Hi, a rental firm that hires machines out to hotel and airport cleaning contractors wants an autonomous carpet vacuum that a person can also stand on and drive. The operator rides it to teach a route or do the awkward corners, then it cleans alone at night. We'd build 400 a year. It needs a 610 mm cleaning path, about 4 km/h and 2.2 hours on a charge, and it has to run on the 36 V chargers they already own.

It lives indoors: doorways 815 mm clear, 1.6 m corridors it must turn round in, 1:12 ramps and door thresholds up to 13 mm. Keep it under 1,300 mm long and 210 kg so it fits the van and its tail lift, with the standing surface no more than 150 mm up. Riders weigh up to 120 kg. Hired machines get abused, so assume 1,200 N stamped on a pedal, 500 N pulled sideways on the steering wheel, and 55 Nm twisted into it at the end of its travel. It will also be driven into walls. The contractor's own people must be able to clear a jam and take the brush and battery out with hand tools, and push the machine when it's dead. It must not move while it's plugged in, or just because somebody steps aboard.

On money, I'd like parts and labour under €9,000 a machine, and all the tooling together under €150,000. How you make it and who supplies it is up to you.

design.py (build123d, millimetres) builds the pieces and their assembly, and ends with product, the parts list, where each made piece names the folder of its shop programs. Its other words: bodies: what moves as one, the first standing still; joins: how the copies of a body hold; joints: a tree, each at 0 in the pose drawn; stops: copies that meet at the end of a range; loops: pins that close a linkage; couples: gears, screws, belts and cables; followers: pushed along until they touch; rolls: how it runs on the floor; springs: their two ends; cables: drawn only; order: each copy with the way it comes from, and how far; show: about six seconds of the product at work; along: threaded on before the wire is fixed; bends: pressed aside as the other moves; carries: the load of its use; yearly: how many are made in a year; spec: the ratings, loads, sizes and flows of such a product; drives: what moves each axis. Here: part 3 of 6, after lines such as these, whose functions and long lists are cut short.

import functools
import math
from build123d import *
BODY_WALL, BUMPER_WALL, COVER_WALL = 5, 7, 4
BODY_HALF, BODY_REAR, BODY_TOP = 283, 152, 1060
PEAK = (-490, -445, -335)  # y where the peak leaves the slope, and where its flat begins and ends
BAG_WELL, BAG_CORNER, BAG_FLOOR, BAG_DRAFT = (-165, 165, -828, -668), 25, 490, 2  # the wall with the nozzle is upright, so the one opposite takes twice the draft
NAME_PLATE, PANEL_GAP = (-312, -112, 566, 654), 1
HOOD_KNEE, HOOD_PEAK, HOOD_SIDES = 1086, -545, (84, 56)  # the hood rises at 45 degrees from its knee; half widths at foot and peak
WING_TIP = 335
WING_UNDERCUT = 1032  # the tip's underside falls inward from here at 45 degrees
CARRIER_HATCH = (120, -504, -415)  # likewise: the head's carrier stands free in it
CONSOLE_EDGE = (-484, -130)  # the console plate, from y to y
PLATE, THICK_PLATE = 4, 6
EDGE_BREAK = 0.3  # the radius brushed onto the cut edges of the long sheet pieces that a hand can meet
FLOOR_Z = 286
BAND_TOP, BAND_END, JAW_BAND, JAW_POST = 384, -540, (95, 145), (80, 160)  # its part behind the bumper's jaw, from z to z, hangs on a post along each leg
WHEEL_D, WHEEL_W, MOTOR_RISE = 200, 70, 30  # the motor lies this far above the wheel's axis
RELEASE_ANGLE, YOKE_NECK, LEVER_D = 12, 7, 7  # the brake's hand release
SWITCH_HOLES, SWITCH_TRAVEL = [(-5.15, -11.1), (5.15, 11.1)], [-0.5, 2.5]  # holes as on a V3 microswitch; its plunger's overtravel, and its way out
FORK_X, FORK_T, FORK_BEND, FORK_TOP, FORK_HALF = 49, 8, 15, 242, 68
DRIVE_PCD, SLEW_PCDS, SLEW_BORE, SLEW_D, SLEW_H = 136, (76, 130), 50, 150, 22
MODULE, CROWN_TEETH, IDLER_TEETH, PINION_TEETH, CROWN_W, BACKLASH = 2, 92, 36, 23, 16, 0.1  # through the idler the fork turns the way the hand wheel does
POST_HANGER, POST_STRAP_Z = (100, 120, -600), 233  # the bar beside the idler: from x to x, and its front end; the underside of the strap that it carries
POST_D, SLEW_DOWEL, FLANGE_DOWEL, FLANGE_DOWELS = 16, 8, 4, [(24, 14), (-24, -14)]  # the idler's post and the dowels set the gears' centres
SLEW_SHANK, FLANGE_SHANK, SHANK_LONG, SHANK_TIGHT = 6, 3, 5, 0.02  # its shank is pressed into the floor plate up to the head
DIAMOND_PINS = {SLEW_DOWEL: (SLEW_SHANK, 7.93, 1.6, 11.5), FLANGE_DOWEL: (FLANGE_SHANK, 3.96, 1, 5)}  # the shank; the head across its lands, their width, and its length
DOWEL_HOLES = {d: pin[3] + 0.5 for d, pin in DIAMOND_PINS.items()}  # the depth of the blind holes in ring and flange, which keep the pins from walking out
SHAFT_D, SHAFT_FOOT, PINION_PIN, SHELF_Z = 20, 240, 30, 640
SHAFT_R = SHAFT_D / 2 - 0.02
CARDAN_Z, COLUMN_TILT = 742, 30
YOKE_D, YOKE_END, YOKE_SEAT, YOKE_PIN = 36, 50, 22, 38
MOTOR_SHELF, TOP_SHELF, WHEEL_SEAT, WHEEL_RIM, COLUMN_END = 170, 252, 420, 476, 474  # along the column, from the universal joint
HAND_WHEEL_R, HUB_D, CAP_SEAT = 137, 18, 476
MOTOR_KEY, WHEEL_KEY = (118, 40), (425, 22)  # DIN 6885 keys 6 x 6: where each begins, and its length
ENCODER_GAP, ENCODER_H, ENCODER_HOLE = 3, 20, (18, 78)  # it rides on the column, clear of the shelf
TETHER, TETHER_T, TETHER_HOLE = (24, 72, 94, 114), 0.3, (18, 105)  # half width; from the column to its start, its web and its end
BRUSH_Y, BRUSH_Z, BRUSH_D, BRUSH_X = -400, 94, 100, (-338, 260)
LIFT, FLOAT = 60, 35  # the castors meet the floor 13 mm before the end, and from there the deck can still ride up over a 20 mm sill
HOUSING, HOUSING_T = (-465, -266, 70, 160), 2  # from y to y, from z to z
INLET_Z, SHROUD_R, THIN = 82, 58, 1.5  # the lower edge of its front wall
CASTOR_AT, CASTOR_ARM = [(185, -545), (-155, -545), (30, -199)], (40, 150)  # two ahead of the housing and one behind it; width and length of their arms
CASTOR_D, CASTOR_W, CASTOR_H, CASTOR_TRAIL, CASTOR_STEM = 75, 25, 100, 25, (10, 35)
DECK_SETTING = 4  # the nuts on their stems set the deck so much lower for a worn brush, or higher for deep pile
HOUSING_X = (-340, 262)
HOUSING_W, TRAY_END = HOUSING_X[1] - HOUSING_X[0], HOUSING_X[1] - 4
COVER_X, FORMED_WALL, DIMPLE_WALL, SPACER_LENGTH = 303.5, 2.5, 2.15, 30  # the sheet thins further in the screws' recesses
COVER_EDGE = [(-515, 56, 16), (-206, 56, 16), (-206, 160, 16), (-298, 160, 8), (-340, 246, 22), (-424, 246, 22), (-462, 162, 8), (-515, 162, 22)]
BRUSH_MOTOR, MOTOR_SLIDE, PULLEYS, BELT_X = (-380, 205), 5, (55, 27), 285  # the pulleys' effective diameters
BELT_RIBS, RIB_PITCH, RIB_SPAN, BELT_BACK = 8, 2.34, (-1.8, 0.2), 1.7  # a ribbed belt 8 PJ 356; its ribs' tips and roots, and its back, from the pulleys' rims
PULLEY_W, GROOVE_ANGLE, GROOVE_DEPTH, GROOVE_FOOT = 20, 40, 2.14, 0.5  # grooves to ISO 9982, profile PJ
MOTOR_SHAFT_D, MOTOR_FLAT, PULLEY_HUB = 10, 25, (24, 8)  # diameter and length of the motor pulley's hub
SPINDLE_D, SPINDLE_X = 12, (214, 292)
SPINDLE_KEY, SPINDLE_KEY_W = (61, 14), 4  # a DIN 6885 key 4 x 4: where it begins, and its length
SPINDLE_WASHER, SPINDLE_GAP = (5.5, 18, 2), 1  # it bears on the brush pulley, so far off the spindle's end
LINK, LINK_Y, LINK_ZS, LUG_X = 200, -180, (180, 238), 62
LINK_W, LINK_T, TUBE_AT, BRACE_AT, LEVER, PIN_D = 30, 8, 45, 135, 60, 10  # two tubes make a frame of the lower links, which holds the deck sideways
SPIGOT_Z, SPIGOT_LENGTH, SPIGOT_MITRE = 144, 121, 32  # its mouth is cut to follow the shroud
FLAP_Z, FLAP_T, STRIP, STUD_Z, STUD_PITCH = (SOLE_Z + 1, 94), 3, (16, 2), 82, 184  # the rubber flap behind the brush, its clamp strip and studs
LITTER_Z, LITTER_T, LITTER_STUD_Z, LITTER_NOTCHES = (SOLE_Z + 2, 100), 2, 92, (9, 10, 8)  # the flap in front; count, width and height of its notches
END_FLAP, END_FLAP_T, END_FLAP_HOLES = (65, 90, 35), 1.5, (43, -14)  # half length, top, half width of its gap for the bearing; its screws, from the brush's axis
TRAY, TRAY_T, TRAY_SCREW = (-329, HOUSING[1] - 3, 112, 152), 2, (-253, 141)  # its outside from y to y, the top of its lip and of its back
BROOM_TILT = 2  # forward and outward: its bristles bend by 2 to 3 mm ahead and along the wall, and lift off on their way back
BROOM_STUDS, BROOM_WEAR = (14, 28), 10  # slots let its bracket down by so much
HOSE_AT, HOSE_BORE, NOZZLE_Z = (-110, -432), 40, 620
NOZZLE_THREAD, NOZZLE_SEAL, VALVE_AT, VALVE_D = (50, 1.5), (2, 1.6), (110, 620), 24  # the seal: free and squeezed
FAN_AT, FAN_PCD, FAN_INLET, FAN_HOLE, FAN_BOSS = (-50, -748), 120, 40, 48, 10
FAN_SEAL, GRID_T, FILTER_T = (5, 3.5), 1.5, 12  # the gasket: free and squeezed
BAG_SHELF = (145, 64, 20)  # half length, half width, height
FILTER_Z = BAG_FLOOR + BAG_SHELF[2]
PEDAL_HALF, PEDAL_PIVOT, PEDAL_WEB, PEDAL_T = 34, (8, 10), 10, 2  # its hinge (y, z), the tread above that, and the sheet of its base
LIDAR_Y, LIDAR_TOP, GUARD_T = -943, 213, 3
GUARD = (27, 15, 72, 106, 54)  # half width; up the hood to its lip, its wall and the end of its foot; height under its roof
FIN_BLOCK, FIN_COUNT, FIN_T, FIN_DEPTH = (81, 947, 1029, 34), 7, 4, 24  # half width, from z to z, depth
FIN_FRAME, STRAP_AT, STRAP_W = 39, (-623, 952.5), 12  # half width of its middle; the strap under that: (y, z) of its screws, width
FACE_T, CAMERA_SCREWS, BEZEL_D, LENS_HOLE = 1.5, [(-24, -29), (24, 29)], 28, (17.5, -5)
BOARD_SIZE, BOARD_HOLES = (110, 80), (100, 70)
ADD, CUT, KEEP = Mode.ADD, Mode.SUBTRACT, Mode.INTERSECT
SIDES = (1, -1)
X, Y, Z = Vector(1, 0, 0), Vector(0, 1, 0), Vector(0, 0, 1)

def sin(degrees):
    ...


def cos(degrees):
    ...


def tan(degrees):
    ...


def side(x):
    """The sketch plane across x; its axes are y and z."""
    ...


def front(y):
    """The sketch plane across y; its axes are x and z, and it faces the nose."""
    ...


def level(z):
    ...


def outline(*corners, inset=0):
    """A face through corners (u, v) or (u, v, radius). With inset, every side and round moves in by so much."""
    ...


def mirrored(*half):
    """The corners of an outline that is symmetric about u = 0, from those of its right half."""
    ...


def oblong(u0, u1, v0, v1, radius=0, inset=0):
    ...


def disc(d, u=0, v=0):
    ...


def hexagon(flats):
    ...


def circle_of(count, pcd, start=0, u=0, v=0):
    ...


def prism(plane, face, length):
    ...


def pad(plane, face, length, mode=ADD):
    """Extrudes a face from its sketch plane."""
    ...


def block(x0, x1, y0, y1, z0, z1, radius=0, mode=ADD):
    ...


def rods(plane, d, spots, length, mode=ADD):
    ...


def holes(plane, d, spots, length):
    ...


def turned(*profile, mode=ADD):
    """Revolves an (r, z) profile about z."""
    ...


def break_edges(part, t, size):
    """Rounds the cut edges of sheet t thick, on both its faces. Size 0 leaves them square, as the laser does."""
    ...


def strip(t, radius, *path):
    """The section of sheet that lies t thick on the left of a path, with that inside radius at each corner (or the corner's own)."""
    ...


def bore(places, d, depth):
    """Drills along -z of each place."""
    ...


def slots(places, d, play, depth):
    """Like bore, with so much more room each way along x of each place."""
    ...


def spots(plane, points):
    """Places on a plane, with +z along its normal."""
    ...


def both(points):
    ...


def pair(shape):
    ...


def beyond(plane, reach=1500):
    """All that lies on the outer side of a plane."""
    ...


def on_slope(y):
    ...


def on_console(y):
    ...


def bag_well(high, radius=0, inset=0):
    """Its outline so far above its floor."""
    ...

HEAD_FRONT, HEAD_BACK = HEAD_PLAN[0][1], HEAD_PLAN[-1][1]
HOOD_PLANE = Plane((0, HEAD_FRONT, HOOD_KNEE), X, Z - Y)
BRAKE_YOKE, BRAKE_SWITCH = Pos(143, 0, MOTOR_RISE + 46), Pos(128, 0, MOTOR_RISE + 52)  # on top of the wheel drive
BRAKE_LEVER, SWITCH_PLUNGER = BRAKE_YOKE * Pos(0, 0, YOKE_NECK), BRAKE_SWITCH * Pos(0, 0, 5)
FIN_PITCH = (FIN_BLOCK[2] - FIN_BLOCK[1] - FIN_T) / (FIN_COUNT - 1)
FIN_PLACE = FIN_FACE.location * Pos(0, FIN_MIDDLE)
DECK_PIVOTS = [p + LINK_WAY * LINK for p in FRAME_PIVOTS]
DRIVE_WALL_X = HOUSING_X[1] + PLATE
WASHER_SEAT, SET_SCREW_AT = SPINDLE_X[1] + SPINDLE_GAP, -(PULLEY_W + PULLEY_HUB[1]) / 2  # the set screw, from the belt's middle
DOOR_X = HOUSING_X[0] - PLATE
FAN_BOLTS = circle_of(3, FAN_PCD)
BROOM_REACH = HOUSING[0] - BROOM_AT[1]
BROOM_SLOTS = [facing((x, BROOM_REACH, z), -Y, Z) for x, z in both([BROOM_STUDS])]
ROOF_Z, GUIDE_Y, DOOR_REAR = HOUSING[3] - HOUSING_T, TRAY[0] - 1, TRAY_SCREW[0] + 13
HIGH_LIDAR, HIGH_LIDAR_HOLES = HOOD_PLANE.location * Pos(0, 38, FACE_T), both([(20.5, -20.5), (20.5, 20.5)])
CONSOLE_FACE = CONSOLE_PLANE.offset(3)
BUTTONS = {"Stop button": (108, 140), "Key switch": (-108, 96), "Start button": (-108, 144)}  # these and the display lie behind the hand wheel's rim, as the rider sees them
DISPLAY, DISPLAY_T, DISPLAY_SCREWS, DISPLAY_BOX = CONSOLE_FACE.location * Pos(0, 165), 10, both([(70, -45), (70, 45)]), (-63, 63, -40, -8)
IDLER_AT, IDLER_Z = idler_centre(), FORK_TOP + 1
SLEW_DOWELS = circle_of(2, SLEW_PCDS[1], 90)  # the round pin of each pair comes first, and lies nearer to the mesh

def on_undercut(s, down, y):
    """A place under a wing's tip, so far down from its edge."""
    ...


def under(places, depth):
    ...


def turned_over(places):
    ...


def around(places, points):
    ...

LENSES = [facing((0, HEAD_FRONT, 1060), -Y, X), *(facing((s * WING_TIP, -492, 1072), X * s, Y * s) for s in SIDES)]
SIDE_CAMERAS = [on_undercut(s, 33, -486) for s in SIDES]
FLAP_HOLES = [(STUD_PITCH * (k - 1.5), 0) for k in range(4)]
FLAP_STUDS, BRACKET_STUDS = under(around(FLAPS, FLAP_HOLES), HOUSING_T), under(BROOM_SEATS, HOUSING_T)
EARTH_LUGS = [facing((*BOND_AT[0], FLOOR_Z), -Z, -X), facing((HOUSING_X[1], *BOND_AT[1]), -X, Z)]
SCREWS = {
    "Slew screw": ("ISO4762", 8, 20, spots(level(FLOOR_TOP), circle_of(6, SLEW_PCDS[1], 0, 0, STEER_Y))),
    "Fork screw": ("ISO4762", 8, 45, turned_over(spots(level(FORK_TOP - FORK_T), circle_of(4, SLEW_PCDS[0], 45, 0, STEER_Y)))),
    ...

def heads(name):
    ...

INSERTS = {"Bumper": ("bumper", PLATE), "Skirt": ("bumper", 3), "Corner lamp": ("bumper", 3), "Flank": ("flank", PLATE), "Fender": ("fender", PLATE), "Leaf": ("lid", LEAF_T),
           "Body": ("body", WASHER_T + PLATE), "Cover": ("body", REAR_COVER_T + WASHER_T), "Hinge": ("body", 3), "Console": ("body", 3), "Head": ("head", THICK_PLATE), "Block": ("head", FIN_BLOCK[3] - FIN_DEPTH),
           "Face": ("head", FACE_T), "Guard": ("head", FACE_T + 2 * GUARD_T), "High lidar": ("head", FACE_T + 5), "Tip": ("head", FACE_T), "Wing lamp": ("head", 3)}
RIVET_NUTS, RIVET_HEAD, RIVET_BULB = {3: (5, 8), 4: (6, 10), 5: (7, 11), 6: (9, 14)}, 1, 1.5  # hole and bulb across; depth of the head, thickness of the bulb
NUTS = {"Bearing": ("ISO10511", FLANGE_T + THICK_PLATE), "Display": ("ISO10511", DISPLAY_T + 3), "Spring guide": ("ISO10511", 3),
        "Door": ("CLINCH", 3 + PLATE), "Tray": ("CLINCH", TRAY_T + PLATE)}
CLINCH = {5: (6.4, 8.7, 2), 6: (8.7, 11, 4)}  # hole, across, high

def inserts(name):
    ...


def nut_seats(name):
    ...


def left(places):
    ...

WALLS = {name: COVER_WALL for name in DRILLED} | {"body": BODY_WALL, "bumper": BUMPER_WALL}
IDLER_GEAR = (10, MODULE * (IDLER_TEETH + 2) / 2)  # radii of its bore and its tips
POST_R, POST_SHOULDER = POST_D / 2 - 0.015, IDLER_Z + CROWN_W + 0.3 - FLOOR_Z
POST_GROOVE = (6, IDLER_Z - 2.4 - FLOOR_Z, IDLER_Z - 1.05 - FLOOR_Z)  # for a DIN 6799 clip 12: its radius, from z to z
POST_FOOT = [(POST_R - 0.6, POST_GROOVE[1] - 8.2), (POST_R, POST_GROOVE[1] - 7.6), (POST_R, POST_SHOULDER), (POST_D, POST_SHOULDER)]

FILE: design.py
POST_HEAD = [(POST_R - 0.6, 5), (POST_R, 4.4), (POST_R, 0), (POST_D, 0)]


def make_idler_post():
    """Its spigot sits in a reamed hole of the floor plate, and its foot in one of the strap."""
    r, low, high = POST_GROOVE
    with BuildPart() as part:
        turned((0, POST_FOOT[0][1]), *POST_FOOT, *POST_HEAD[::-1], (0, POST_HEAD[0][1]))
        turned((r, low), (POST_D, low), (POST_D, high), (r, high), mode=CUT)
        holes(level(POST_HEAD[0][1]), 8, [(0, 0)], -20)
        holes(level(POST_HEAD[0][1]), 6.8, [(0, 0)], -24)
    return part.part


def make_post_strap():
    """Holds the idler post's foot, and centres itself on it before its screws are tightened."""
    x, y = IDLER_AT
    with BuildPart() as part:
        block(x - POST_D, POST_HANGER[1], y - POST_D, BAND_END - 2, POST_STRAP_Z, POST_STRAP_Z + THICK_PLATE, 8)
        holes(level(POST_STRAP_Z), POST_D, [IDLER_AT], THICK_PLATE)
        bore(heads("Post strap screw"), 9, 8)
    return part.part


SHAFT_LENGTH = CARDAN_Z - YOKE_SEAT - SHAFT_FOOT
LOWER_SHAFT = [(SHAFT_R - 1, 0), (SHAFT_R, 1), (SHAFT_R, SHAFT_LENGTH - 1), (SHAFT_R - 1, SHAFT_LENGTH)]
SHAFT_PINS = (PINION_PIN, CARDAN_Z - YOKE_PIN - SHAFT_FOOT)
HUB_TOP = WHEEL_SEAT + 32
COLUMN_SHAPE = [(SHAFT_R - 1, YOKE_SEAT), (SHAFT_R, YOKE_SEAT + 1), (SHAFT_R, WHEEL_SEAT), (HUB_D / 2 - 0.02, WHEEL_SEAT), (HUB_D / 2 - 0.02, HUB_TOP - 1.5), (HUB_D / 2 - 0.52, HUB_TOP - 1),
                (4.7, HUB_TOP - 1), (4.7, HUB_TOP + 2), (6, HUB_TOP + 2), (6, COLUMN_END - 1.2), (4.8, COLUMN_END)]
KEYWAYS = [(*MOTOR_KEY, SHAFT_D / 2 - 3.5), (*WHEEL_KEY, HUB_D / 2 - 3.5)]  # from, length, height of the floor


def make_lower_shaft():
    with BuildPart() as part:
        turned((0, 0), *LOWER_SHAFT, (0, SHAFT_LENGTH))
        holes(side(-20), 6, [(0, z) for z in SHAFT_PINS], 40)
    return part.part


def make_column():
    """Keyed to the gearmotor and the hand wheel; M12 at the top."""
    with BuildPart() as part:
        turned((0, YOKE_SEAT), *COLUMN_SHAPE, (0, COLUMN_END))
        holes(front(20), 6, [(0, YOKE_PIN)], 40)
        for start, length, floor in KEYWAYS:
            pad(front(-floor), oblong(-3, 3, start, start + length, 3), 6, CUT)
    return part.part


def make_encoder_tether():
    """Keeps the encoder's case from turning, and gives along the column and across it, so that the encoder's bearings carry only its own weight."""
    (half, start, web, end), top = TETHER, ENCODER_GAP + ENCODER_H
    with BuildPart() as part:
        pad(side(-half), strip(TETHER_T, 1.5, (start, top), (web, top), (web, 0), (end, 0)), 2 * half)
        holes(level(top), 4.5, both([ENCODER_HOLE]), TETHER_T)
        holes(level(0), 4.5, both([TETHER_HOLE]), TETHER_T)
    return part.part

# ---------------------------------------------------------------- brush deck and lift


def make_deck_housing():
    """The air is drawn through the brush chamber, which rubber flaps close on all four sides: 30 l/s come in through 33 cm2 at 9 m/s, faster than the bristles' tips throw the dust."""
    y0, y1, z0, z1 = HOUSING
    with BuildPart() as part:
        pad(side(HOUSING_X[0]), strip(HOUSING_T, 3, (y1, z0), (y1, z1), (y0, z1), (y0, INLET_Z)), HOUSING_W)
        holes(level(ROOF_Z), HOSE_BORE + 0.4, [HOSE_AT], HOUSING_T)
        bore(turned_over(FLAP_STUDS[4:]), 4, HOUSING_T)
        bore(turned_over(BRACKET_STUDS), 6, HOUSING_T)
    return part.part


def make_brush_shroud():
    """Leads the dust up the front of the brush to the spigot, and heavy litter on over it into the tray."""
    y = HOUSING[0] + HOUSING_T
    with BuildPart() as part:
        pad(side(HOUSING_X[0]), strip(THIN, SHROUD_R - THIN, (y + SHROUD_R + 10, ROOF_Z), (y, ROOF_Z), (y, ROOF_Z - SHROUD_R - 10)), HOUSING_W)
        inside = part.faces().filter_by(GeomType.CYLINDER).sort_by(SortBy.AREA)[0]
        thicken((inside & prism(level(BRUSH_Z), disc(HOSE_BORE + 1.2, *HOSE_AT), BRUSH_D)).faces(), 2 * THIN, both=True, mode=CUT)
    return part.part


@functools.cache
def make_castor_arm():
    """Lies on the roof. The three castors stand round the deck's centre of gravity, so they set its height, pitch and roll, and the links only draw it along."""
    wide, long = CASTOR_ARM
    with BuildPart() as part:
        pad(level(0), outline(*mirrored((wide / 2, -wide / 2, 16), (wide / 2, long - wide / 2, 4))), THICK_PLATE)
        holes(level(0), CASTOR_STEM[0] + 0.5, [(0, 0)], THICK_PLATE)
    return part.part


def make_drive_wall(edge=EDGE_BREAK):
    with BuildPart() as part:
        pad(side(HOUSING_X[1]), outline(*COVER_EDGE), PLATE)
        break_edges(part.part, PLATE, edge)
        face = side(HOUSING_X[1])
        holes(face, 44.3, [(BRUSH_Y, BRUSH_Z)], PLATE)
        holes(face, 22 + 2 * MOTOR_SLIDE, [BRUSH_MOTOR], PLATE)
        for y, z in circle_of(2, 56, 0, *BRUSH_MOTOR):  # slots, by which the belt is tensioned
            pad(face, oblong(y - 2.75, y + 2.75, z - MOTOR_SLIDE - 2.75, z + MOTOR_SLIDE + 2.75, 2.75), PLATE, CUT)
        bore(heads("Boss screw") + heads("Belt cover screw") + heads("End flap screw")[:2], 4, 50)
        bore(EARTH_LUGS[1:], 5, PLATE)
    return part.part


def door_edge(rear):
    """Its nose slopes, to ride up on a sill."""
    y, low, top = HOUSING[0] - 4, COVER_EDGE[0][1], HOUSING[3] + 4
    return outline((y, INLET_Z, 8), (y + (INLET_Z - low) / tan(30), low, 20), (rear, low, 8), (rear, top, 8), (y, top, 8))


def tray_section(inset=0):
    (y0, y1, _, top), low = TRAY, HOUSING[2]
    return outline((y0, low, 3 + TRAY_T), (y1, low, 3 + TRAY_T), (y1, top, 2), (y0, top, 2), inset=inset)


def make_door_wall():
    with BuildPart() as part:
        pad(side(DOOR_X), door_edge(DOOR_REAR), PLATE)
        pad(side(DOOR_X), tray_section(-1), PLATE, CUT)
        pad(side(DOOR_X), oblong(BRUSH_Y - 52, BRUSH_Y + 52, 0, BRUSH_Z + 52, 51), PLATE, CUT)
        bore(heads("Door screw"), CLINCH[6][0], 9)
        bore(heads("Tray screw"), CLINCH[5][0], 9)
    return part.part


def make_brush_door():
    with BuildPart() as part:
        pad(side(DOOR_X), door_edge(TRAY[0] - 4), -3)
        bore(heads("Door screw") + heads("Idler screw"), 6.6, 4)
        bore(heads("End flap screw")[2:], 4, 6)
    return part.part


def make_hose_spigot():
    """A straight 37 mm bore from the brush chamber to the hose. With the brush drawn out, or the hose pulled off, it lies open for clearing."""
    r = HOSE_BORE / 2
    with BuildPart() as part:
        turned((r - 1.5, -r), (r, -r), (r, SPIGOT_LENGTH), (r - 1.5, SPIGOT_LENGTH))
        add(beyond(Plane((0, 0, 0), X, (0, sin(SPIGOT_MITRE), -cos(SPIGOT_MITRE)))), mode=CUT)
    return part.part


@functools.cache
def make_deck_lug():
    """Its foot spans the housing from wall to wall."""
    (y0, y1, _, foot), y, top = HOUSING, DECK_PIVOTS[1].Y, DECK_PIVOTS[1].Z + 15
    edge = [(y0 + 6, foot), (y1 - 6, foot), (y1 - 6, foot + 8, 4), (y + 28, foot + 26, 20), (y + 15, top, 14), (y - 15, top, 14), (y - 28, foot + 26, 20), (y0 + 6, foot + 8, 4)]
    with BuildPart() as part:
        pad(side(0), outline(*edge), THICK_PLATE)
        holes(side(0), PIN_D + 0.2, [(p.Y, p.Z) for p in DECK_PIVOTS], THICK_PLATE)
    return part.part


def make_broom_bracket():
    """Drawn about the broom's shaft."""
    on_broom, seat = lambda y: (y, y * tan(BROOM_TILT)), Rot(BROOM_TILT, 0, 0)
    with BuildPart() as part:
        pad(side(-28), strip(PLATE, PLATE, on_broom(-26), on_broom(BROOM_REACH), (BROOM_REACH, BROOM_STUDS[1] + BROOM_WEAR + 9)), 56)
        bore(turned_over([seat]), 14, PLATE + 1)
        bore(turned_over(around([seat], circle_of(2, 32))), 4.5, PLATE + 1)
        slots(around(BROOM_SLOTS, [(BROOM_WEAR / 2, 0, PLATE)]), 6.6, BROOM_WEAR / 2, PLATE)
    return part.part


def make_debris_tray():
    """What is too heavy for the air falls into this drawer of 1.3 l, which pulls out to the right after one thumb screw."""
    y0, y1, lip, back = TRAY
    with BuildPart() as part:
        pad(side(DOOR_X), strip(TRAY_T, 3, (y0, lip), (y0, HOUSING[2]), (y1, HOUSING[2]), (y1, back)), TRAY_END - DOOR_X)
    return part.part


def make_tray_end():
    with BuildPart() as part:
        pad(side(TRAY_END), tray_section(), TRAY_T)
    return part.part


def make_tray_face():
    """Shuts the opening in the door wall; its upper edge stands off as a finger grip."""
    with BuildPart() as part:
        pad(front(DOOR_REAR), strip(TRAY_T, 3, (DOOR_X, HOUSING[2] - 8), (DOOR_X, HOUSING[3]), (DOOR_X - 8, HOUSING[3] + 18)), DOOR_REAR - TRAY[0] + 3)
        bore(heads("Tray screw"), 5.5, TRAY_T)
    return part.part


def make_tray_guide(edge=EDGE_BREAK):
    """Closes the housing under the tray, and carries the rear flap."""
    with BuildPart() as part:
        pad(side(HOUSING_X[0]), strip(HOUSING_T, 3, HOUSING[1:3], (GUIDE_Y, HOUSING[2]), (GUIDE_Y, TRAY[2])), HOUSING_W)
        break_edges(part.part, HOUSING_T, edge)
        bore(turned_over(FLAP_STUDS[:4]), 4, HOUSING_T)
    return part.part


FLAP_HALF = HOUSING_W / 2 - 1


def make_deck_flap():
    """Trails on the pile behind the brush, so that the air comes in from the front. Its slots follow the castors' setting."""
    with BuildPart() as part:
        block(-FLAP_HALF, FLAP_HALF, FLAP_Z[0] - STUD_Z, FLAP_Z[1] - STUD_Z, 0, FLAP_T, 3)
        for x, _ in FLAP_HOLES:
            block(x - 2.5, x + 2.5, -DECK_SETTING - 2.5, DECK_SETTING + 2.5, 0, FLAP_T, 2, CUT)
    return part.part


def make_litter_flap():
    """The air and the crumbs come in by its notches, and larger litter bends it back; it keeps in what the brush throws forward."""
    (low, high), (count, wide, deep) = (z - LITTER_STUD_Z for z in LITTER_Z), LITTER_NOTCHES
    with BuildPart() as part:
        block(-FLAP_HALF, FLAP_HALF, low, high, 0, LITTER_T, 3)
        for k in range(count):
            x = FLAP_HALF * ((2 * k + 1) / count - 1)
            block(x - wide / 2, x + wide / 2, low - deep, low + deep, 0, LITTER_T, 3, CUT)
        holes(level(0), 5, FLAP_HOLES, LITTER_T)
    return part.part


@functools.cache
def make_end_flap():
    """Closes an end of the brush chamber, under the steel."""
    half, top, gap = END_FLAP
    with BuildPart() as part:
        block(-half, half, LITTER_Z[0] - BRUSH_Z, top - BRUSH_Z, 0, END_FLAP_T, 3)
        block(-gap, gap, -gap, gap, 0, END_FLAP_T, 30, CUT)
        holes(level(0), 4.5, both([END_FLAP_HOLES]), END_FLAP_T)
    return part.part


@functools.cache
def make_flap_strip():
    wide, t = STRIP
    with BuildPart() as part:
        block(-FLAP_HALF, FLAP_HALF, -wide / 2, wide / 2, 0, t, 3)
        holes(level(0), 4.5, FLAP_HOLES, t)
    return part.part


@functools.cache
def make_lift_link():
    r = LINK_W / 2
    with BuildPart() as part:
        pad(side(0), oblong(-LINK - r, r, -r, r, r), LINK_T)
        holes(side(0), 12, [(0, 0), (-LINK, 0)], LINK_T)
    return part.part


LINK_X = LUG_X + THICK_PLATE + 1.5
TORQUE_TUBE = (22, 2)


@functools.cache
def make_torque_tube():
    with BuildPart() as part:
        rods(level(-LINK_X), TORQUE_TUBE[0], [(0, 0)], 2 * LINK_X)
        holes(level(-LINK_X), TORQUE_TUBE[0] - 2 * TORQUE_TUBE[1], [(0, 0)], 2 * LINK_X)
    return part.part


def make_lift_lever():
    """The deck's weight holds the actuator's pin at the rear end of the slot; when the castors bear, the pin runs forward in it and the deck floats."""
    slot, r = FLOAT * LEVER / LINK, PIN_D / 2 + 0.15
    with BuildPart() as part:
        pad(side(-THICK_PLATE / 2), outline((-TUBE_AT - 32, -2, 17), (-TUBE_AT, -32, 17), (21, LEVER + 1, 12), (-slot, LEVER + 22, 12)), THICK_PLATE)
        holes(side(-THICK_PLATE / 2), TORQUE_TUBE[0] + 0.3, [(-TUBE_AT, 0)], THICK_PLATE)
        pad(side(-THICK_PLATE / 2), oblong(-slot - r, r, LEVER - r, LEVER + r, r), THICK_PLATE, CUT)
    return part.part


def pin_shape(grip):
    """A headed pin; its groove, for a DIN 6799 clip 8, ends at z = 0."""
    r = PIN_D / 2 - 0.02
    return [(r - 0.5, -3.6), (r, -3.1), (r, -1.05), (4, -1.05), (4, 0), (r, 0), (r, grip), (7, grip), (7, grip + 2.5), (6.5, grip + 3)]


LINK_GRIP, CLEVIS_GRIP, PEDAL_GRIP = THICK_PLATE + LINK_T + 2, 22.3, 2 * PEDAL_HALF + 8


@functools.cache
def make_link_pin():
    with BuildPart() as part:
        turned((0, -3.6), *pin_shape(LINK_GRIP), (0, LINK_GRIP + 3))
    return part.part


@functools.cache
def make_clevis_pin():
    with BuildPart() as part:
        turned((0, -3.6), *pin_shape(CLEVIS_GRIP), (0, CLEVIS_GRIP + 3))
    return part.part


PIN_END = [(PIN_D / 2 - 0.5, -3.6), (PIN_D / 2, -3.1), (PIN_D / 2, -1.05), (4, -1.05), (4, 0), (PIN_D / 2, 0)]


@functools.cache
def make_pedal_pin():
    """Bright bar, grooved at each end for a DIN 6799 clip 8."""
    with BuildPart() as part:
        turned((0, -3.6), *PIN_END, *((r, PEDAL_GRIP - z) for r, z in PIN_END[::-1]), (0, PEDAL_GRIP + 3.6))
    return part.part


BOSS = [(21.5, -26), (22, -25.5), (22, 0), (33.5, 0), (33.5, 5.5), (33, 6)]
SEAT_R, SLIDING_R = 13.99, 14.005  # for a 6001 bearing: N7 where its outer ring turns, H7 where it stands
BOSS_BORE = [(14.4, -26), (SLIDING_R, -25.6), (SLIDING_R, -17.9), (12, -17.9), (12, -2.1), (SLIDING_R, -2.1), (SLIDING_R, 5.6), (14.4, 6)]


def make_bearing_boss():
    """Holds two 6001 bearings with 0.2 mm of end float, and reaches into the brush as a thread guard."""
    with BuildPart() as part:
        turned(*BOSS, *BOSS_BORE[::-1])
        holes(level(0), 4.5, circle_of(3, 56, 90), 6)
    return part.part


SPINDLE_LENGTH, SPINDLE_PIN = SPINDLE_X[1] - SPINDLE_X[0], 10
SPINDLE_KEYWAY, SPINDLE_TAP = (*SPINDLE_KEY, SPINDLE_D / 2 - 2.5), (11, 14)  # from, length, height of the floor; depths of the M5 thread in its end and of the drilled hole
SPINDLE_END_R, SPINDLE_SEAT_R = (SPINDLE_D - 0.02) / 2, (SPINDLE_D + 0.005) / 2  # the hub and the pulley slide on; k5 for the bearings
SPINDLE_SEAT = (DRIVE_WALL_X + BOSS[0][1] - SPINDLE_X[0], DRIVE_WALL_X + BOSS[-1][1] - SPINDLE_X[0])
SPINDLE_COLLAR = (7.75, SPINDLE_SEAT[0] - 4)  # the first bearing is pressed against it: its radius, and where it begins
SPINDLE_SPACER = (SPINDLE_D / 2 + 0.1, SPINDLE_COLLAR[0], 16)  # between the inner rings: inner and outer radius, length
SPINDLE = [(SPINDLE_END_R - 0.5, 0), (SPINDLE_END_R, 0.5), (SPINDLE_END_R, SPINDLE_COLLAR[1]), SPINDLE_COLLAR, (SPINDLE_COLLAR[0], SPINDLE_SEAT[0]),
           *((SPINDLE_SEAT_R, z) for z in SPINDLE_SEAT), (SPINDLE_END_R, SPINDLE_SEAT[1]),
           (SPINDLE_END_R, SPINDLE_LENGTH - 0.5), (SPINDLE_END_R - 0.5, SPINDLE_LENGTH)]


def make_brush_spindle():
    start, length, floor = SPINDLE_KEYWAY
    r = SPINDLE_KEY_W / 2
    with BuildPart() as part:
        turned((0, 0), *SPINDLE, (0, SPINDLE_LENGTH))
        holes(front(10), 5, [(0, SPINDLE_PIN)], 20)
        pad(side(floor), oblong(-r, r, start, start + length, r), SPINDLE_KEY_W, CUT)
        holes(level(SPINDLE_LENGTH), 5, [(0, 0)], -SPINDLE_TAP[0])
        holes(level(SPINDLE_LENGTH), 4.2, [(0, 0)], -SPINDLE_TAP[1])
    return part.part


def make_spindle_spacer():
    inner, outer, length = SPINDLE_SPACER
    with BuildPart() as part:
        turned((inner, 0), (outer, 0), (outer, length), (inner, length))
    return part.part


CORE_BORE = 48
DRIVE_HUB = [(CORE_BORE / 2 - 3, 0), (CORE_BORE / 2 - 0.15, 4), (CORE_BORE / 2 - 0.15, SPINDLE_COLLAR[1])]


def make_drive_hub():
    with BuildPart() as part:
        turned((SPINDLE_D / 2, 0), *DRIVE_HUB, (SPINDLE_D / 2, DRIVE_HUB[-1][1]))
        holes(front(30), 5, [(0, SPINDLE_PIN)], 60)
    return part.part


IDLER_RING, RING_GROOVE = (43, 3), (21.7, 14, 18)  # O-ring; radius of its groove, from z to z
IDLER_HUB = [(29, 0), (29, 4), (CORE_BORE / 2 - 0.15, 4), (CORE_BORE / 2 - 0.15, 27), (CORE_BORE / 2 - 3, 31)]
IDLER_BORE = [(14.4, 0), (SEAT_R, 0.4), (SEAT_R, 26), (11, 26), (11, 31)]


def make_idler_hub():
    """An O-ring grips the brush, which comes out with the door and pulls off by hand."""
    r, low, high = RING_GROOVE
    with BuildPart() as part:
        turned(*IDLER_HUB, *IDLER_BORE[::-1])
        turned((r, low), (CORE_BORE, low), (CORE_BORE, high), (r, high), mode=CUT)
    return part.part


IDLER_STUB = [(8, 0), (8, 12), (6, 12), (6, 28), (4.5, 28), (4.5, 29.15), (6, 29.15), (6, 31.5), (5.5, 32)]


def make_idler_stub():
    """Carries two 6001 bearings behind a DIN 6799 clip 9."""
    with BuildPart() as part:
        turned((0, 0), *IDLER_STUB, (0, IDLER_STUB[-1][1]))
        holes(level(0), 6, [(0, 0)], 11)
        holes(level(0), 5, [(0, 0)], 15)
    return part.part


GROOVES = [RIB_PITCH * (k - (BELT_RIBS - 1) / 2) for k in range(BELT_RIBS)]
RIM_END, NOSE_END, HUB_END = PULLEY_W / 2, DRIVE_WALL_X + BOSS[-1][1] - BELT_X, -PULLEY_W / 2 - PULLEY_HUB[1]  # from the belt's middle
BRUSH_PULLEY = [(7.5, NOSE_END), (7.5, -RIM_END), (PULLEYS[0] / 2, -RIM_END), (PULLEYS[0] / 2, RIM_END)]
BRUSH_PULLEY_BORE = [(SPINDLE_D / 2 + 0.3, NOSE_END), (SPINDLE_D / 2, NOSE_END + 0.3), (SPINDLE_D / 2, WASHER_SEAT - BELT_X),
                     *((SPINDLE_WASHER[1] / 2 + 0.5, z) for z in (WASHER_SEAT - BELT_X, RIM_END))]
PULLEY_KEYWAY = (SPINDLE_KEY_W + 0.03, SPINDLE_D / 2 + 1.8)  # DIN 6885: its width, and its floor from the axis
MOTOR_PULLEY = [(PULLEY_HUB[0] / 2, HUB_END), (PULLEY_HUB[0] / 2, -RIM_END), (PULLEYS[1] / 2, -RIM_END), (PULLEYS[1] / 2, RIM_END)]
MOTOR_PULLEY_BORE = [(MOTOR_SHAFT_D / 2 + 0.5, HUB_END), (MOTOR_SHAFT_D / 2, HUB_END + 0.5), (MOTOR_SHAFT_D / 2, SPINDLE_X[1] - BELT_X),
                     *((MOTOR_SHAFT_D / 2 - 1, z) for z in (SPINDLE_X[1] - BELT_X, RIM_END))]


def vees(low, high):
    """The corners of the row of grooves or ribs between two heights, as (height over the rim, place along the axis)."""
    half = lambda out: GROOVE_FOOT / 2 + (GROOVE_DEPTH + out) * tan(GROOVE_ANGLE / 2)
    return [(out, z + s * half(out)) for z in GROOVES for s, out in ((-1, high), (-1, low), (1, low), (1, high))]


def ribbed_pulley(shape, inside):
    """The rounds on the grooves' crests, R 0.2, are left off"""
    *near, (r, end) = shape
    turned(*near, *((r + out, z) for out, z in vees(-GROOVE_DEPTH, 0)), (r, end), *inside[::-1])


def make_brush_pulley():
    """Keyed to the spindle, whose end screw draws its nose against the bearing's inner ring."""
    wide, floor = PULLEY_KEYWAY
    with BuildPart() as part:
        ribbed_pulley(BRUSH_PULLEY, BRUSH_PULLEY_BORE)
        block(0, floor, -wide / 2, wide / 2, NOSE_END, RIM_END, mode=CUT)
    return part.part


def make_motor_pulley():
    """Stops on the shaft's end, which puts its grooves in line with the brush pulley's; its set screw bears on the shaft's flat."""
    with BuildPart() as part:
        ribbed_pulley(MOTOR_PULLEY, MOTOR_PULLEY_BORE)
        holes(front(0), 4, [(0, SET_SCREW_AT)], -PULLEY_HUB[0] / 2)
    return part.part


# ---------------------------------------------------------------- suction

NOZZLE_BORE, NOZZLE_FLANGE, NOZZLE_SHOULDER = 35, (29, -NOZZLE_SEAL[1] - 4, -NOZZLE_SEAL[1]), 16
BAG_END = [(19, -30), (21, -25), (21, NOZZLE_FLANGE[1]), NOZZLE_FLANGE[:2]]
HOSE_END_SHAPE = [(19, 46), (20.75, 40), (20.75, NOZZLE_SHOULDER), (NOZZLE_THREAD[0] / 2 - 1, NOZZLE_SHOULDER), (NOZZLE_THREAD[0] / 2, NOZZLE_SHOULDER - 1),
                  (NOZZLE_THREAD[0] / 2, NOZZLE_FLANGE[2]), NOZZLE_FLANGE[::2]]
NOZZLE_GROOVES = [(HOSE_BORE / 2, -23, NOZZLE_FLANGE[1]), (23.9, NOZZLE_FLANGE[2], 1.4), (HOSE_BORE / 2, NOZZLE_SHOULDER, 38)]  # behind the bag's bead, the thread, the hose's barb


def make_bag_nozzle():
    """A bulkhead fitting, M50 x 1.5, in the wall of the bag well."""
    with BuildPart() as part:
        turned((NOZZLE_BORE / 2, BAG_END[0][1]), *BAG_END, *HOSE_END_SHAPE[::-1], (NOZZLE_BORE / 2, HOSE_END_SHAPE[0][1]))
        for r, low, high in NOZZLE_GROOVES:
            turned((r, low), (26, low), (26, high), (r, high), mode=CUT)
    return part.part


def make_fan_gasket():
    """Seals round the inlet and round each screw; the fan's bosses limit its squeeze to 30%."""
    with BuildPart() as part:
        turned((FAN_HOLE / 2 + 1, 0), (71, 0), (71, FAN_SEAL[0]), (FAN_HOLE / 2 + 1, FAN_SEAL[0]))
        holes(level(0), FAN_BOSS - 0.4, FAN_BOLTS, FAN_SEAL[0])
    return part.part


def make_fan_grid():
    """Keeps fingers out of the fan. Its screws clamp it to the fan's bosses through steel sleeves; the well's floor lies between it and the gasket."""
    with BuildPart() as part:
        block(-72, 72, -60, 60, 0, GRID_T, 20)
        for y in range(-20, 21, 8):
            half = round(math.sqrt((FAN_HOLE / 2 + 2) ** 2 - y**2))
            block(-half, half, y - 3, y + 3, 0, GRID_T, 3, CUT)
        holes(level(0), 5.5, FAN_BOLTS, GRID_T)
    return part.part


def make_bag_shelf():
    """Holds the filter and the bag off the fan's inlet, over a plenum as wide as the well."""
    long, wide, high = BAG_SHELF
    with BuildPart() as part:
        pad(side(-long), strip(GRID_T, GRID_T, (wide, 0), (wide, high), (-wide, high), (-wide, 0)), 2 * long)
        add([prism(level(high), oblong(x - 7, x + 7, 10 - wide, wide - 10, 7), -GRID_T) for x in range(15 - long, long, 20)], mode=CUT)
    return part.part


def make_guard_filter():
    """Fills the well from wall to wall; the bag leaves a quarter of it uncovered."""
    with BuildPart() as part:
        pad(level(FILTER_Z), bag_well(BAG_SHELF[2] + FILTER_T, BAG_CORNER, -0.5), FILTER_T)
    return part.part


# ---------------------------------------------------------------- head and console


def make_face_plate():
    run = 84
    with BuildPart() as part:
        pad(side(-53), strip(FACE_T, 2, (HEAD_FRONT, 1036), (HEAD_FRONT, HOOD_KNEE), (HEAD_FRONT + run, HOOD_KNEE + run)), 106)
        bore(under(LENSES[:1], -FACE_T), BEZEL_D + 0.4, 3)
        bore([HIGH_LIDAR], 44.5, 3)
        bore(heads("Lens screw")[:2] + heads("Face screw") + under(heads("Guard screw"), 2 * GUARD_T) + under(heads("High lidar screw"), 5), 3.4, 3)
    return part.part


GUARD_SIDE = Plane(HOOD_PLANE.from_local_coords((-GUARD[0], 0, FACE_T)), HOOD_PLANE.y_dir, X)


def make_lidar_guard():
    """Also the stop of the open lid."""
    half, start, wall, end, high = GUARD
    with BuildPart() as part:
        pad(GUARD_SIDE, strip(GUARD_T, GUARD_T, (start, high), (wall, high), (wall, 0), (end, 0)), 2 * half)
        pad(HOOD_PLANE, oblong(-half, half, start, end, 4), high + 10, KEEP)
        bore(heads("Guard screw"), 3.4, 2 * GUARD_T)
    return part.part


def make_guard_stiffener():
    """Backs the guard's wall, under the same two screws."""
    half, _, wall, end, high = GUARD
    with BuildPart() as part:
        pad(GUARD_SIDE, strip(GUARD_T, GUARD_T, (wall + GUARD_T, high - 2), (wall + GUARD_T, GUARD_T), (end, GUARD_T)), 2 * half)
        pad(HOOD_PLANE, oblong(-half, half, 0, end, 4), high + 10, KEEP)
        bore(heads("Guard screw"), 3.4, GUARD_T)
    return part.part


@functools.cache
def make_left_tip_plate():
    y0, y1, leg = -512, -432, 8
    with BuildPart() as part:
        pad(front(y1), strip(FACE_T, 2, (WING_TIP, WING_UNDERCUT + leg), (WING_TIP, WING_UNDERCUT), (WING_TIP - leg * cos(45), WING_UNDERCUT - leg * cos(45))), y1 - y0)
        pad(side(WING_TIP), outline((y0, WING_UNDERCUT + leg), (-520, 1066, 12), (-508, 1098, 14), (-476, 1098, 14), (y1, WING_UNDERCUT + leg + 6, 6), (y1, WING_UNDERCUT + leg)), FACE_T)
        pad(Plane(on_undercut(1, 0, 0)), outline((y0, -leg), (-529, -76, 4), (-464, -76, 4), (y1, -20, 10), (y1, -leg)), FACE_T)
        pad(Plane(SIDE_CAMERAS[0]), oblong(-16, 16, -11, 11, 1), 2, CUT)
        bore(under(LENSES[1:2], -FACE_T), BEZEL_D + 0.4, 3)
        bore(left(heads("Tip screw") + heads("Side camera screw") + heads("Lens screw")[2:]), 3.4, 3)
    return part.part


def make_right_tip_plate():
    return mirror(make_left_tip_plate(), Plane.YZ)


CAMERA_POCKET = (32, 37, 22)  # half width, half height and depth
STRAP_TAPS, STRAP_TAP = [FIN_PLACE.inverse() * place for place in under(heads("Strap screw"), FACE_T)], 12


def make_finned_block():
    """Carries and cools the front depth camera. Its face is z = 0."""
    half, low, high, depth = FIN_BLOCK
    with BuildPart() as part:
        block(-half, half, (low - high) / 2, (high - low) / 2, -depth, 0, 1.5)
        gap = (FIN_PITCH - FIN_T) / 2
        for k in range(FIN_COUNT - 1):
            y = (k + 1 - FIN_COUNT / 2) * FIN_PITCH
            add(pair(prism(level(0), oblong(FIN_FRAME, half + 10, y - gap - FIN_PITCH * (k == 0), y + gap, 3.5), -FIN_DEPTH)), mode=CUT)
        x, y, sunk = CAMERA_POCKET
        block(-x, x, -y, y, -sunk, 0, 6, CUT)
        holes(level(0), 10, [(0, 0)], -depth)
        holes(level(0), 4.5, both([(62, FIN_PITCH / 2)]), -depth)
        holes(level(0), 3, CAMERA_SCREWS, -depth)
        bore(STRAP_TAPS, 3, STRAP_TAP)
    return part.part


def make_block_strap():
    """Guards the block's lower edge."""
    (y, z), low = STRAP_AT, FIN_BLOCK[1] - FACE_T
    with BuildPart() as part:
        pad(front(y + STRAP_W / 2), strip(FACE_T, FACE_T, (FIN_FRAME, z + 4), (FIN_FRAME, low), (-FIN_FRAME, low), (-FIN_FRAME, z + 4)), STRAP_W)
        block(-2, 2, y - STRAP_W, y - 1, low - FACE_T, low, mode=CUT)
        bore(heads("Strap screw"), 3.4, FACE_T)
    return part.part


def make_console_plate(edge=EDGE_BREAK):
    """Covers both hatches in the body's top; its rear edge is turned down."""
    (start, end), knee = CONSOLE_EDGE, on_slope(PEAK[0])
    ramp = (start, knee[1] + (start - knee[0]) * (BODY_TOP - knee[1]) / (PEAK[1] - knee[0]))
    with BuildPart() as part:
        pad(side(-152), strip(3, 4, ramp, (PEAK[1], BODY_TOP), (PEAK[2], BODY_TOP), on_console(end), (end, on_console(end)[1] - 20)), 304)
        add(pair(prism(level(980), oblong(CARRIER_HATCH[0] + 8, 160, start - 10, -434), 100)), mode=CUT)
        pad(level(BODY_TOP), oblong(-12, 12, -411, -380, 12), 3, CUT)
        break_edges(part.part, 3, edge)
        pad(Plane(DISPLAY), oblong(*DISPLAY_BOX, 4, -1), -3, CUT)
        bore(spots(CONSOLE_FACE, BUTTONS.values()), 22.4, 4)
        bore(heads("Console screw"), 4.5, 4)
        bore(heads("Display screw"), 4.5, DISPLAY_T + 4)
    return part.part


def make_interface_board():
    """Switches the contactor, the lamps and the horn for the computer."""
    with BuildPart() as part:
        block(-BOARD_SIZE[0] / 2, BOARD_SIZE[0] / 2, -BOARD_SIZE[1] / 2, BOARD_SIZE[1] / 2, 0, 1.6)
        holes(level(0), 3.2, both([(BOARD_HOLES[0] / 2, s * BOARD_HOLES[1] / 2) for s in SIDES]), 1.6)
    return part.part

# ---------------------------------------------------------------- standard parts

HEAD_SIZES = {  # across, high, and the key
    "ISO4762": {3: (5.5, 3, 2.5), 4: (7, 4, 3), 5: (8.5, 5, 4), 6: (10, 6, 5), 8: (13, 8, 6)},
    "ISO7380": {3: (5.7, 1.65, 2), 4: (7.6, 2.2, 2.5), 5: (9.5, 2.75, 3), 6: (10.5, 3.3, 4), 8: (14, 4.4, 5)},
    "DIN464": {5: (20, 11.5, 0)},
    "ISO4017": {6: (10, 4, 0), 8: (13, 5.3, 0)},
    "ISO4026": {4: (0, 0, 2), 5: (0, 0, 2.5)},
}


@functools.cache
def screw(standard, d, length):
    head, high, key = HEAD_SIZES[standard][d]
    with BuildPart() as part:
        turned((0, -length), (d / 2 - 0.5, -length), (d / 2, 0.5 - length), (d / 2, 0), (0, 0))
        if standard == "ISO4017":
            pad(level(0), hexagon(head), high)
        elif standard == "ISO7380":
            turned((0, 0), (head / 2, 0), (head / 2, 0.3 * high), (0.3 * head, high), (0, high))
        elif standard == "DIN464":
            turned((0, 0), (d, 0), (d, high - 4, 1), (head / 2, high - 4), (head / 2, high, 0.5), (0, high))
        elif head:
            turned((0, 0), (head / 2, 0), (head / 2, high, 0.1 * d), (0, high))
        if key:
            pad(level(high), hexagon(key), -0.6 * (high or d), CUT)
    return part.part


def screws(name):
    return [place * screw(*SCREWS[name][:3]) for place in heads(name)]


@functools.cache
def ring(inner, outer, low, high):
    with BuildPart() as part:
        turned((inner / 2, low), (outer / 2, low), (outer / 2, high), (inner / 2, high))
    return part.part


@functools.cache
def cable_bush(hole):
    """Rubber, 3% larger than its hole."""
    r = hole / 2
    with BuildPart() as part:
        turned((r - 2, -6), (r - 0.5, -6), (1.03 * r, -4.5), (1.03 * r, 0), (r + 2.5, 0), (r + 2.5, 1.5), (r - 2, 1.5))
    return part.part


@functools.cache
def cable_post(high):
    with BuildPart() as part:
        turned((0, -6), (2.5, -6), (2.5, 0), (6, 0), (6, 2), (2.5, 4), (2.5, high - 5.5), (0, high - 5.5))
        pad(front(3), disc(13, 0, high) - disc(10, 0, high), 6)
    return part.part

@functools.cache
def rivet_nut(d, wall):
    """As it is set; its thread lies behind the bulb."""
    (r, bulb), back = (size / 2 for size in RIVET_NUTS[d]), -wall - RIVET_BULB
    with BuildPart() as part:
        turned((d / 2 + 0.3, 0), (r + RIVET_HEAD, 0), (r, -RIVET_HEAD), (r, -wall), (bulb, -wall), (bulb, back), (r, back), (r, back - d), (d / 2, back - d), (d / 2, back), (d / 2 + 0.3, back))
    return part.part


def rivet_size(name):
    return SCREWS[f"{name} screw"][1], WALLS[INSERTS[name][0]]


def rivet_nuts(name):
    return [place * rivet_nut(*rivet_size(name)) for place in inserts(name)]


@functools.cache
def dowel(d, length):
    with BuildPart() as part:
        turned((0, 0), (0.4 * d, 0), (d / 2, 0.1 * d), (d / 2, length - 0.1 * d), (0.4 * d, length), (0, length))
    return part.part


def diamond_pin(d):
    """Drawn about its shoulder. The head is relieved at 30 degrees to two lands, which look along x."""
    shank, head, land, length = DIAMOND_PINS[d]
    r, grip, lead = head / 2, shank / 2, 0.1 * d
    waist = land / 2 + math.sqrt(r**2 - land**2 / 4) * tan(30)
    with BuildPart() as part:
        turned((0, 0), (r, 0), (r, length - lead), (r - lead, length), (0, length))
        pad(level(0), outline(*mirrored((0, -waist), (waist / tan(30), 0), (0, waist))), length, KEEP)
        turned((0, -SHANK_LONG), (grip - lead, -SHANK_LONG), (grip, lead - SHANK_LONG), (grip, 0), (0, 0))
    return part.part


def idler_bush():
    r = POST_D / 2 + 0.015
    with BuildPart() as part:
        turned((r, -1), (12, -1), (12, 0), (IDLER_GEAR[0], 0), (IDLER_GEAR[0], CROWN_W), (r, CROWN_W))
    return part.part


BEARINGS = {6004: (20, 27, 42, 12), 6001: (12, 17.1, 28, 8)}  # bore, race, outside, width


def inner_ring(size):
    inside, race, _, width = BEARINGS[size]
    return ring(inside, race, 0, width)


@functools.cache
def outer_ring(size):
    _, race, outside, width = BEARINGS[size]
    a, b = race / 2 + 0.03, outside / 2 - 2.4
    with BuildPart() as part:
        turned((a, 0.3), (b, 0.3), (b, 0), (outside / 2, 0), (outside / 2, width), (b, width), (b, width - 0.3), (a, width - 0.3))
    return part.part


@functools.cache
def e_clip(groove, outside, thickness):
    with BuildPart() as part:
        add(ring(groove, outside, 0, thickness))
        block(0, outside, -0.42 * groove, 0.42 * groove, 0, thickness, mode=CUT)
    return part.part


@functools.cache
def spring_pin(d, length):
    """As it sits, with its slot closed; free it is 0.5 larger."""
    with BuildPart() as part:
        turned((0.3 * d, 0), (0.45 * d, 0), (d / 2, 0.2 * d), (d / 2, length - 0.2 * d), (0.45 * d, length), (0.3 * d, length))
    return part.part


def parallel_key(start, length, floor, size=6):
    with BuildPart() as part:
        pad(front(-floor), oblong(-size / 2, size / 2, start, start + length, size / 2), size)
    return part.part


def keyed_bore(d, low, high):
    """With a DIN 6885 keyway for a 6 mm key."""
    holes(level(low), d, [(0, 0)], high - low)
    block(-3.015, 3.015, -d / 2 - 2.8, 0, low, high, mode=CUT)


LOCK_NUTS = {4: (7, 3.2, 5), 6: (10, 5.2, 7), 8: (13, 6.8, 9.2), 10: (16, 8.4, 11.4), 12: (18, 10.8, 14.4)}  # flats, height of the hexagon, and over all


@functools.cache
def lock_nut(d):
    flats, low, high = LOCK_NUTS[d]
    with BuildPart() as part:
        pad(level(0), hexagon(flats), low)
        turned((0, low), (0.47 * flats, low), (0.47 * flats, high - 0.07 * flats), (0.4 * flats, high), (0, high))
        holes(level(0), d, [(0, 0)], high)
    return part.part


@functools.cache
def clinch_nut(d):
    shank, across, high = CLINCH[d]
    with BuildPart() as part:
        turned((d / 2, -0.9), (shank / 2, -0.9), (shank / 2, 0), (across / 2, 0), (across / 2, high), (d / 2, high))
    return part.part


def nuts(name):
    shape = clinch_nut if NUTS[name][0] == "CLINCH" else lock_nut
    return [place * shape(SCREWS[f"{name} screw"][1]) for place in nut_seats(name)]


@functools.cache
def clinch_stud(d, length):
    with BuildPart() as part:
        turned((0, 0), (d / 2, 0), (d / 2, length - 0.1 * d), (0.4 * d, length), (0, length))
    return part.part


@functools.cache
def thin_nut(d, flats, high):
    with BuildPart() as part:
        pad(level(0), hexagon(flats), -high)
        holes(level(0), d, [(0, 0)], -high)
    return part.part


@functools.cache
def flange_bush():
    with BuildPart() as part:
        turned((PIN_D / 2 + 0.02, 0), (9, 0), (9, 1), (6, 1), (6, 1 + LINK_T), (PIN_D / 2 + 0.02, 1 + LINK_T))
    return part.part


@functools.cache
def hex_spacer():
    with BuildPart() as part:
        pad(level(0), hexagon(7), SPACER_LENGTH)
        rods(level(0), 4, [(0, 0)], -6)
        holes(level(SPACER_LENGTH), 4, [(0, 0)], -10)
    return part.part


@functools.cache
def panel_clip():
    """Screws into the side panel; its split barb snaps into the body, and its neck has 0.6 mm of play all round."""
    back = -PANEL_GAP - BODY_WALL
    with BuildPart() as part:
        turned((0, 11), (2.5, 11), (2.5, 0), (7, 0), (7, -PANEL_GAP), (3.4, -PANEL_GAP), (3.4, back), (3.95, back), (4.45, back - 0.4), (3.2, back - 5), (2.4, back - 5), (2.4, -PANEL_GAP), (0, -PANEL_GAP))
        block(-0.9, 0.9, -5, 5, back - 5, -PANEL_GAP, mode=CUT)
    return part.part


# ---------------------------------------------------------------- bought units: wheels and steering

SLEW_LOW, SLEW_RACE = FLOOR_Z - SLEW_H, 53
SLEW_TAPS = (spots(level(FLOOR_Z), circle_of(6, SLEW_PCDS[1])), turned_over(spots(level(SLEW_LOW - 2), circle_of(4, SLEW_PCDS[0], 45))))


def slew_race(r, low, high):
    return [(r, low), (r, SLEW_LOW + 6), (r + 4, SLEW_LOW + 10), (r, SLEW_LOW + 14), (r, high)]


def slewing_outer():
    with BuildPart() as part:
        turned(*slew_race(SLEW_RACE + 0.05, SLEW_LOW, FLOOR_Z), (SLEW_D / 2, FLOOR_Z), (SLEW_D / 2, SLEW_LOW))
        bore(SLEW_TAPS[0], 8, 18)
        holes(level(FLOOR_Z), SLEW_DOWEL + 0.02, SLEW_DOWELS, -DOWEL_HOLES[SLEW_DOWEL])
    return part.part


def slewing_inner():
    with BuildPart() as part:
        turned(*slew_race(SLEW_RACE, SLEW_LOW - 2, FLOOR_Z - 2), (SLEW_BORE / 2, FLOOR_Z - 2), (SLEW_BORE / 2, SLEW_LOW - 2))
        bore(SLEW_TAPS[1], 8, 20)
    return part.part


DRIVE_TAPS = spots(side(FORK_X), circle_of(4, DRIVE_PCD, 45, 0, MOTOR_RISE))
DRUM_D, TYRE_BORE, DRIVE_TAP = 128, 160, 16
SWITCH_TAPS = around([BRAKE_SWITCH], SWITCH_HOLES)


def wheel_drive():
    """Gearbox, flange, pilot, motor, ribbed end bell, brake and encoder, in that order along x."""
    motor = [(0, MOTOR_RISE)]
    with BuildPart() as part:
        rods(side(-20), DRUM_D, [(0, 0)], FORK_X + 12)
        rods(side(10), DRUM_D + 10, [(0, 0)], 8)
        rods(side(FORK_X - 13), 156, motor, 13)
        rods(side(FORK_X), 109.8, motor, 6)
        rods(side(FORK_X), 106, motor, 136 - FORK_X)
        add([Pos(0, 0, MOTOR_RISE) * Rot(a, 0, 0) * prism(side(112), oblong(-1.5, 1.5, 49, 55), 22) for a in range(0, 360, 15)], mode=CUT)
        rods(side(136), 76, motor, 4)
        rods(side(140), 104, motor, 6)
        holes(side(140), 9, circle_of(6, 76, 0, *motor[0]), 6)
        holes(side(140), 4, circle_of(6, 58, 30, *motor[0]), 6)
        add([Pos(0, y, z) * prism(side(146), hexagon(10), 4) for y, z in circle_of(3, 84, 90, *motor[0])[1:]])
        rods(side(146), 8.5, circle_of(3, 84, 30, *motor[0]), 5)
        add([Pos(0, y, z) * prism(side(148), hexagon(4), 3) for y, z in circle_of(3, 84, 30, *motor[0])], mode=CUT)
        rods(side(146), 26, motor, 8)
        rods(side(154), 44, motor, 6)
        holes(side(156), 10, motor, 4)
        pad(Plane(BRAKE_YOKE).offset(-9), oblong(-8, 8, -8, 8, 2), 9 + YOKE_NECK)
        add([BRAKE_YOKE * prism(front(half), disc(d), 2 * half) for d, half in ((10.08, 4.04), (4.08, 7.04))], mode=CUT)
        add([BRAKE_YOKE * Rot(0, a, 0) * prism(level(0), oblong(-LEVER_D / 2, LEVER_D / 2, -4.04, 4.04), 10) for a in (0, RELEASE_ANGLE)], mode=CUT)
        for depth, mode in ((-10, ADD), (2, CUT)):  # a flat for the switch, within the pilot's diameter
            pad(Plane(BRAKE_SWITCH), oblong(-10, 9, -15, 15, 2), depth, mode)
        bore(SWITCH_TAPS, 3, 8)
        bore(DRIVE_TAPS, 8, DRIVE_TAP)
    return part.part


def brake_yoke():
    """Tilted outward, it draws the brake open, and latches there for pushing."""
    with BuildPart() as part:
        rods(front(4), 10, [(0, 0)], 8)
        rods(front(7), 4, [(0, 0)], 14)
        block(-LEVER_D / 2, LEVER_D / 2, -4, 4, 0, YOKE_NECK)
        holes(level(YOKE_NECK), 5, [(0, 0)], -8)
    return part.part


def brake_lever():
    """Reached through the bumper's slot."""
    with BuildPart() as part:
        turned((0, -6), (2.5, -6), (2.5, 0), (LEVER_D / 2, 0), (LEVER_D / 2, 15), (6, 17), (6, 25, 3), (0, 25))
    return part.part


PLUNGER_TIP = BRAKE_LEVER.position.X - LEVER_D / 2 - BRAKE_SWITCH.position.X
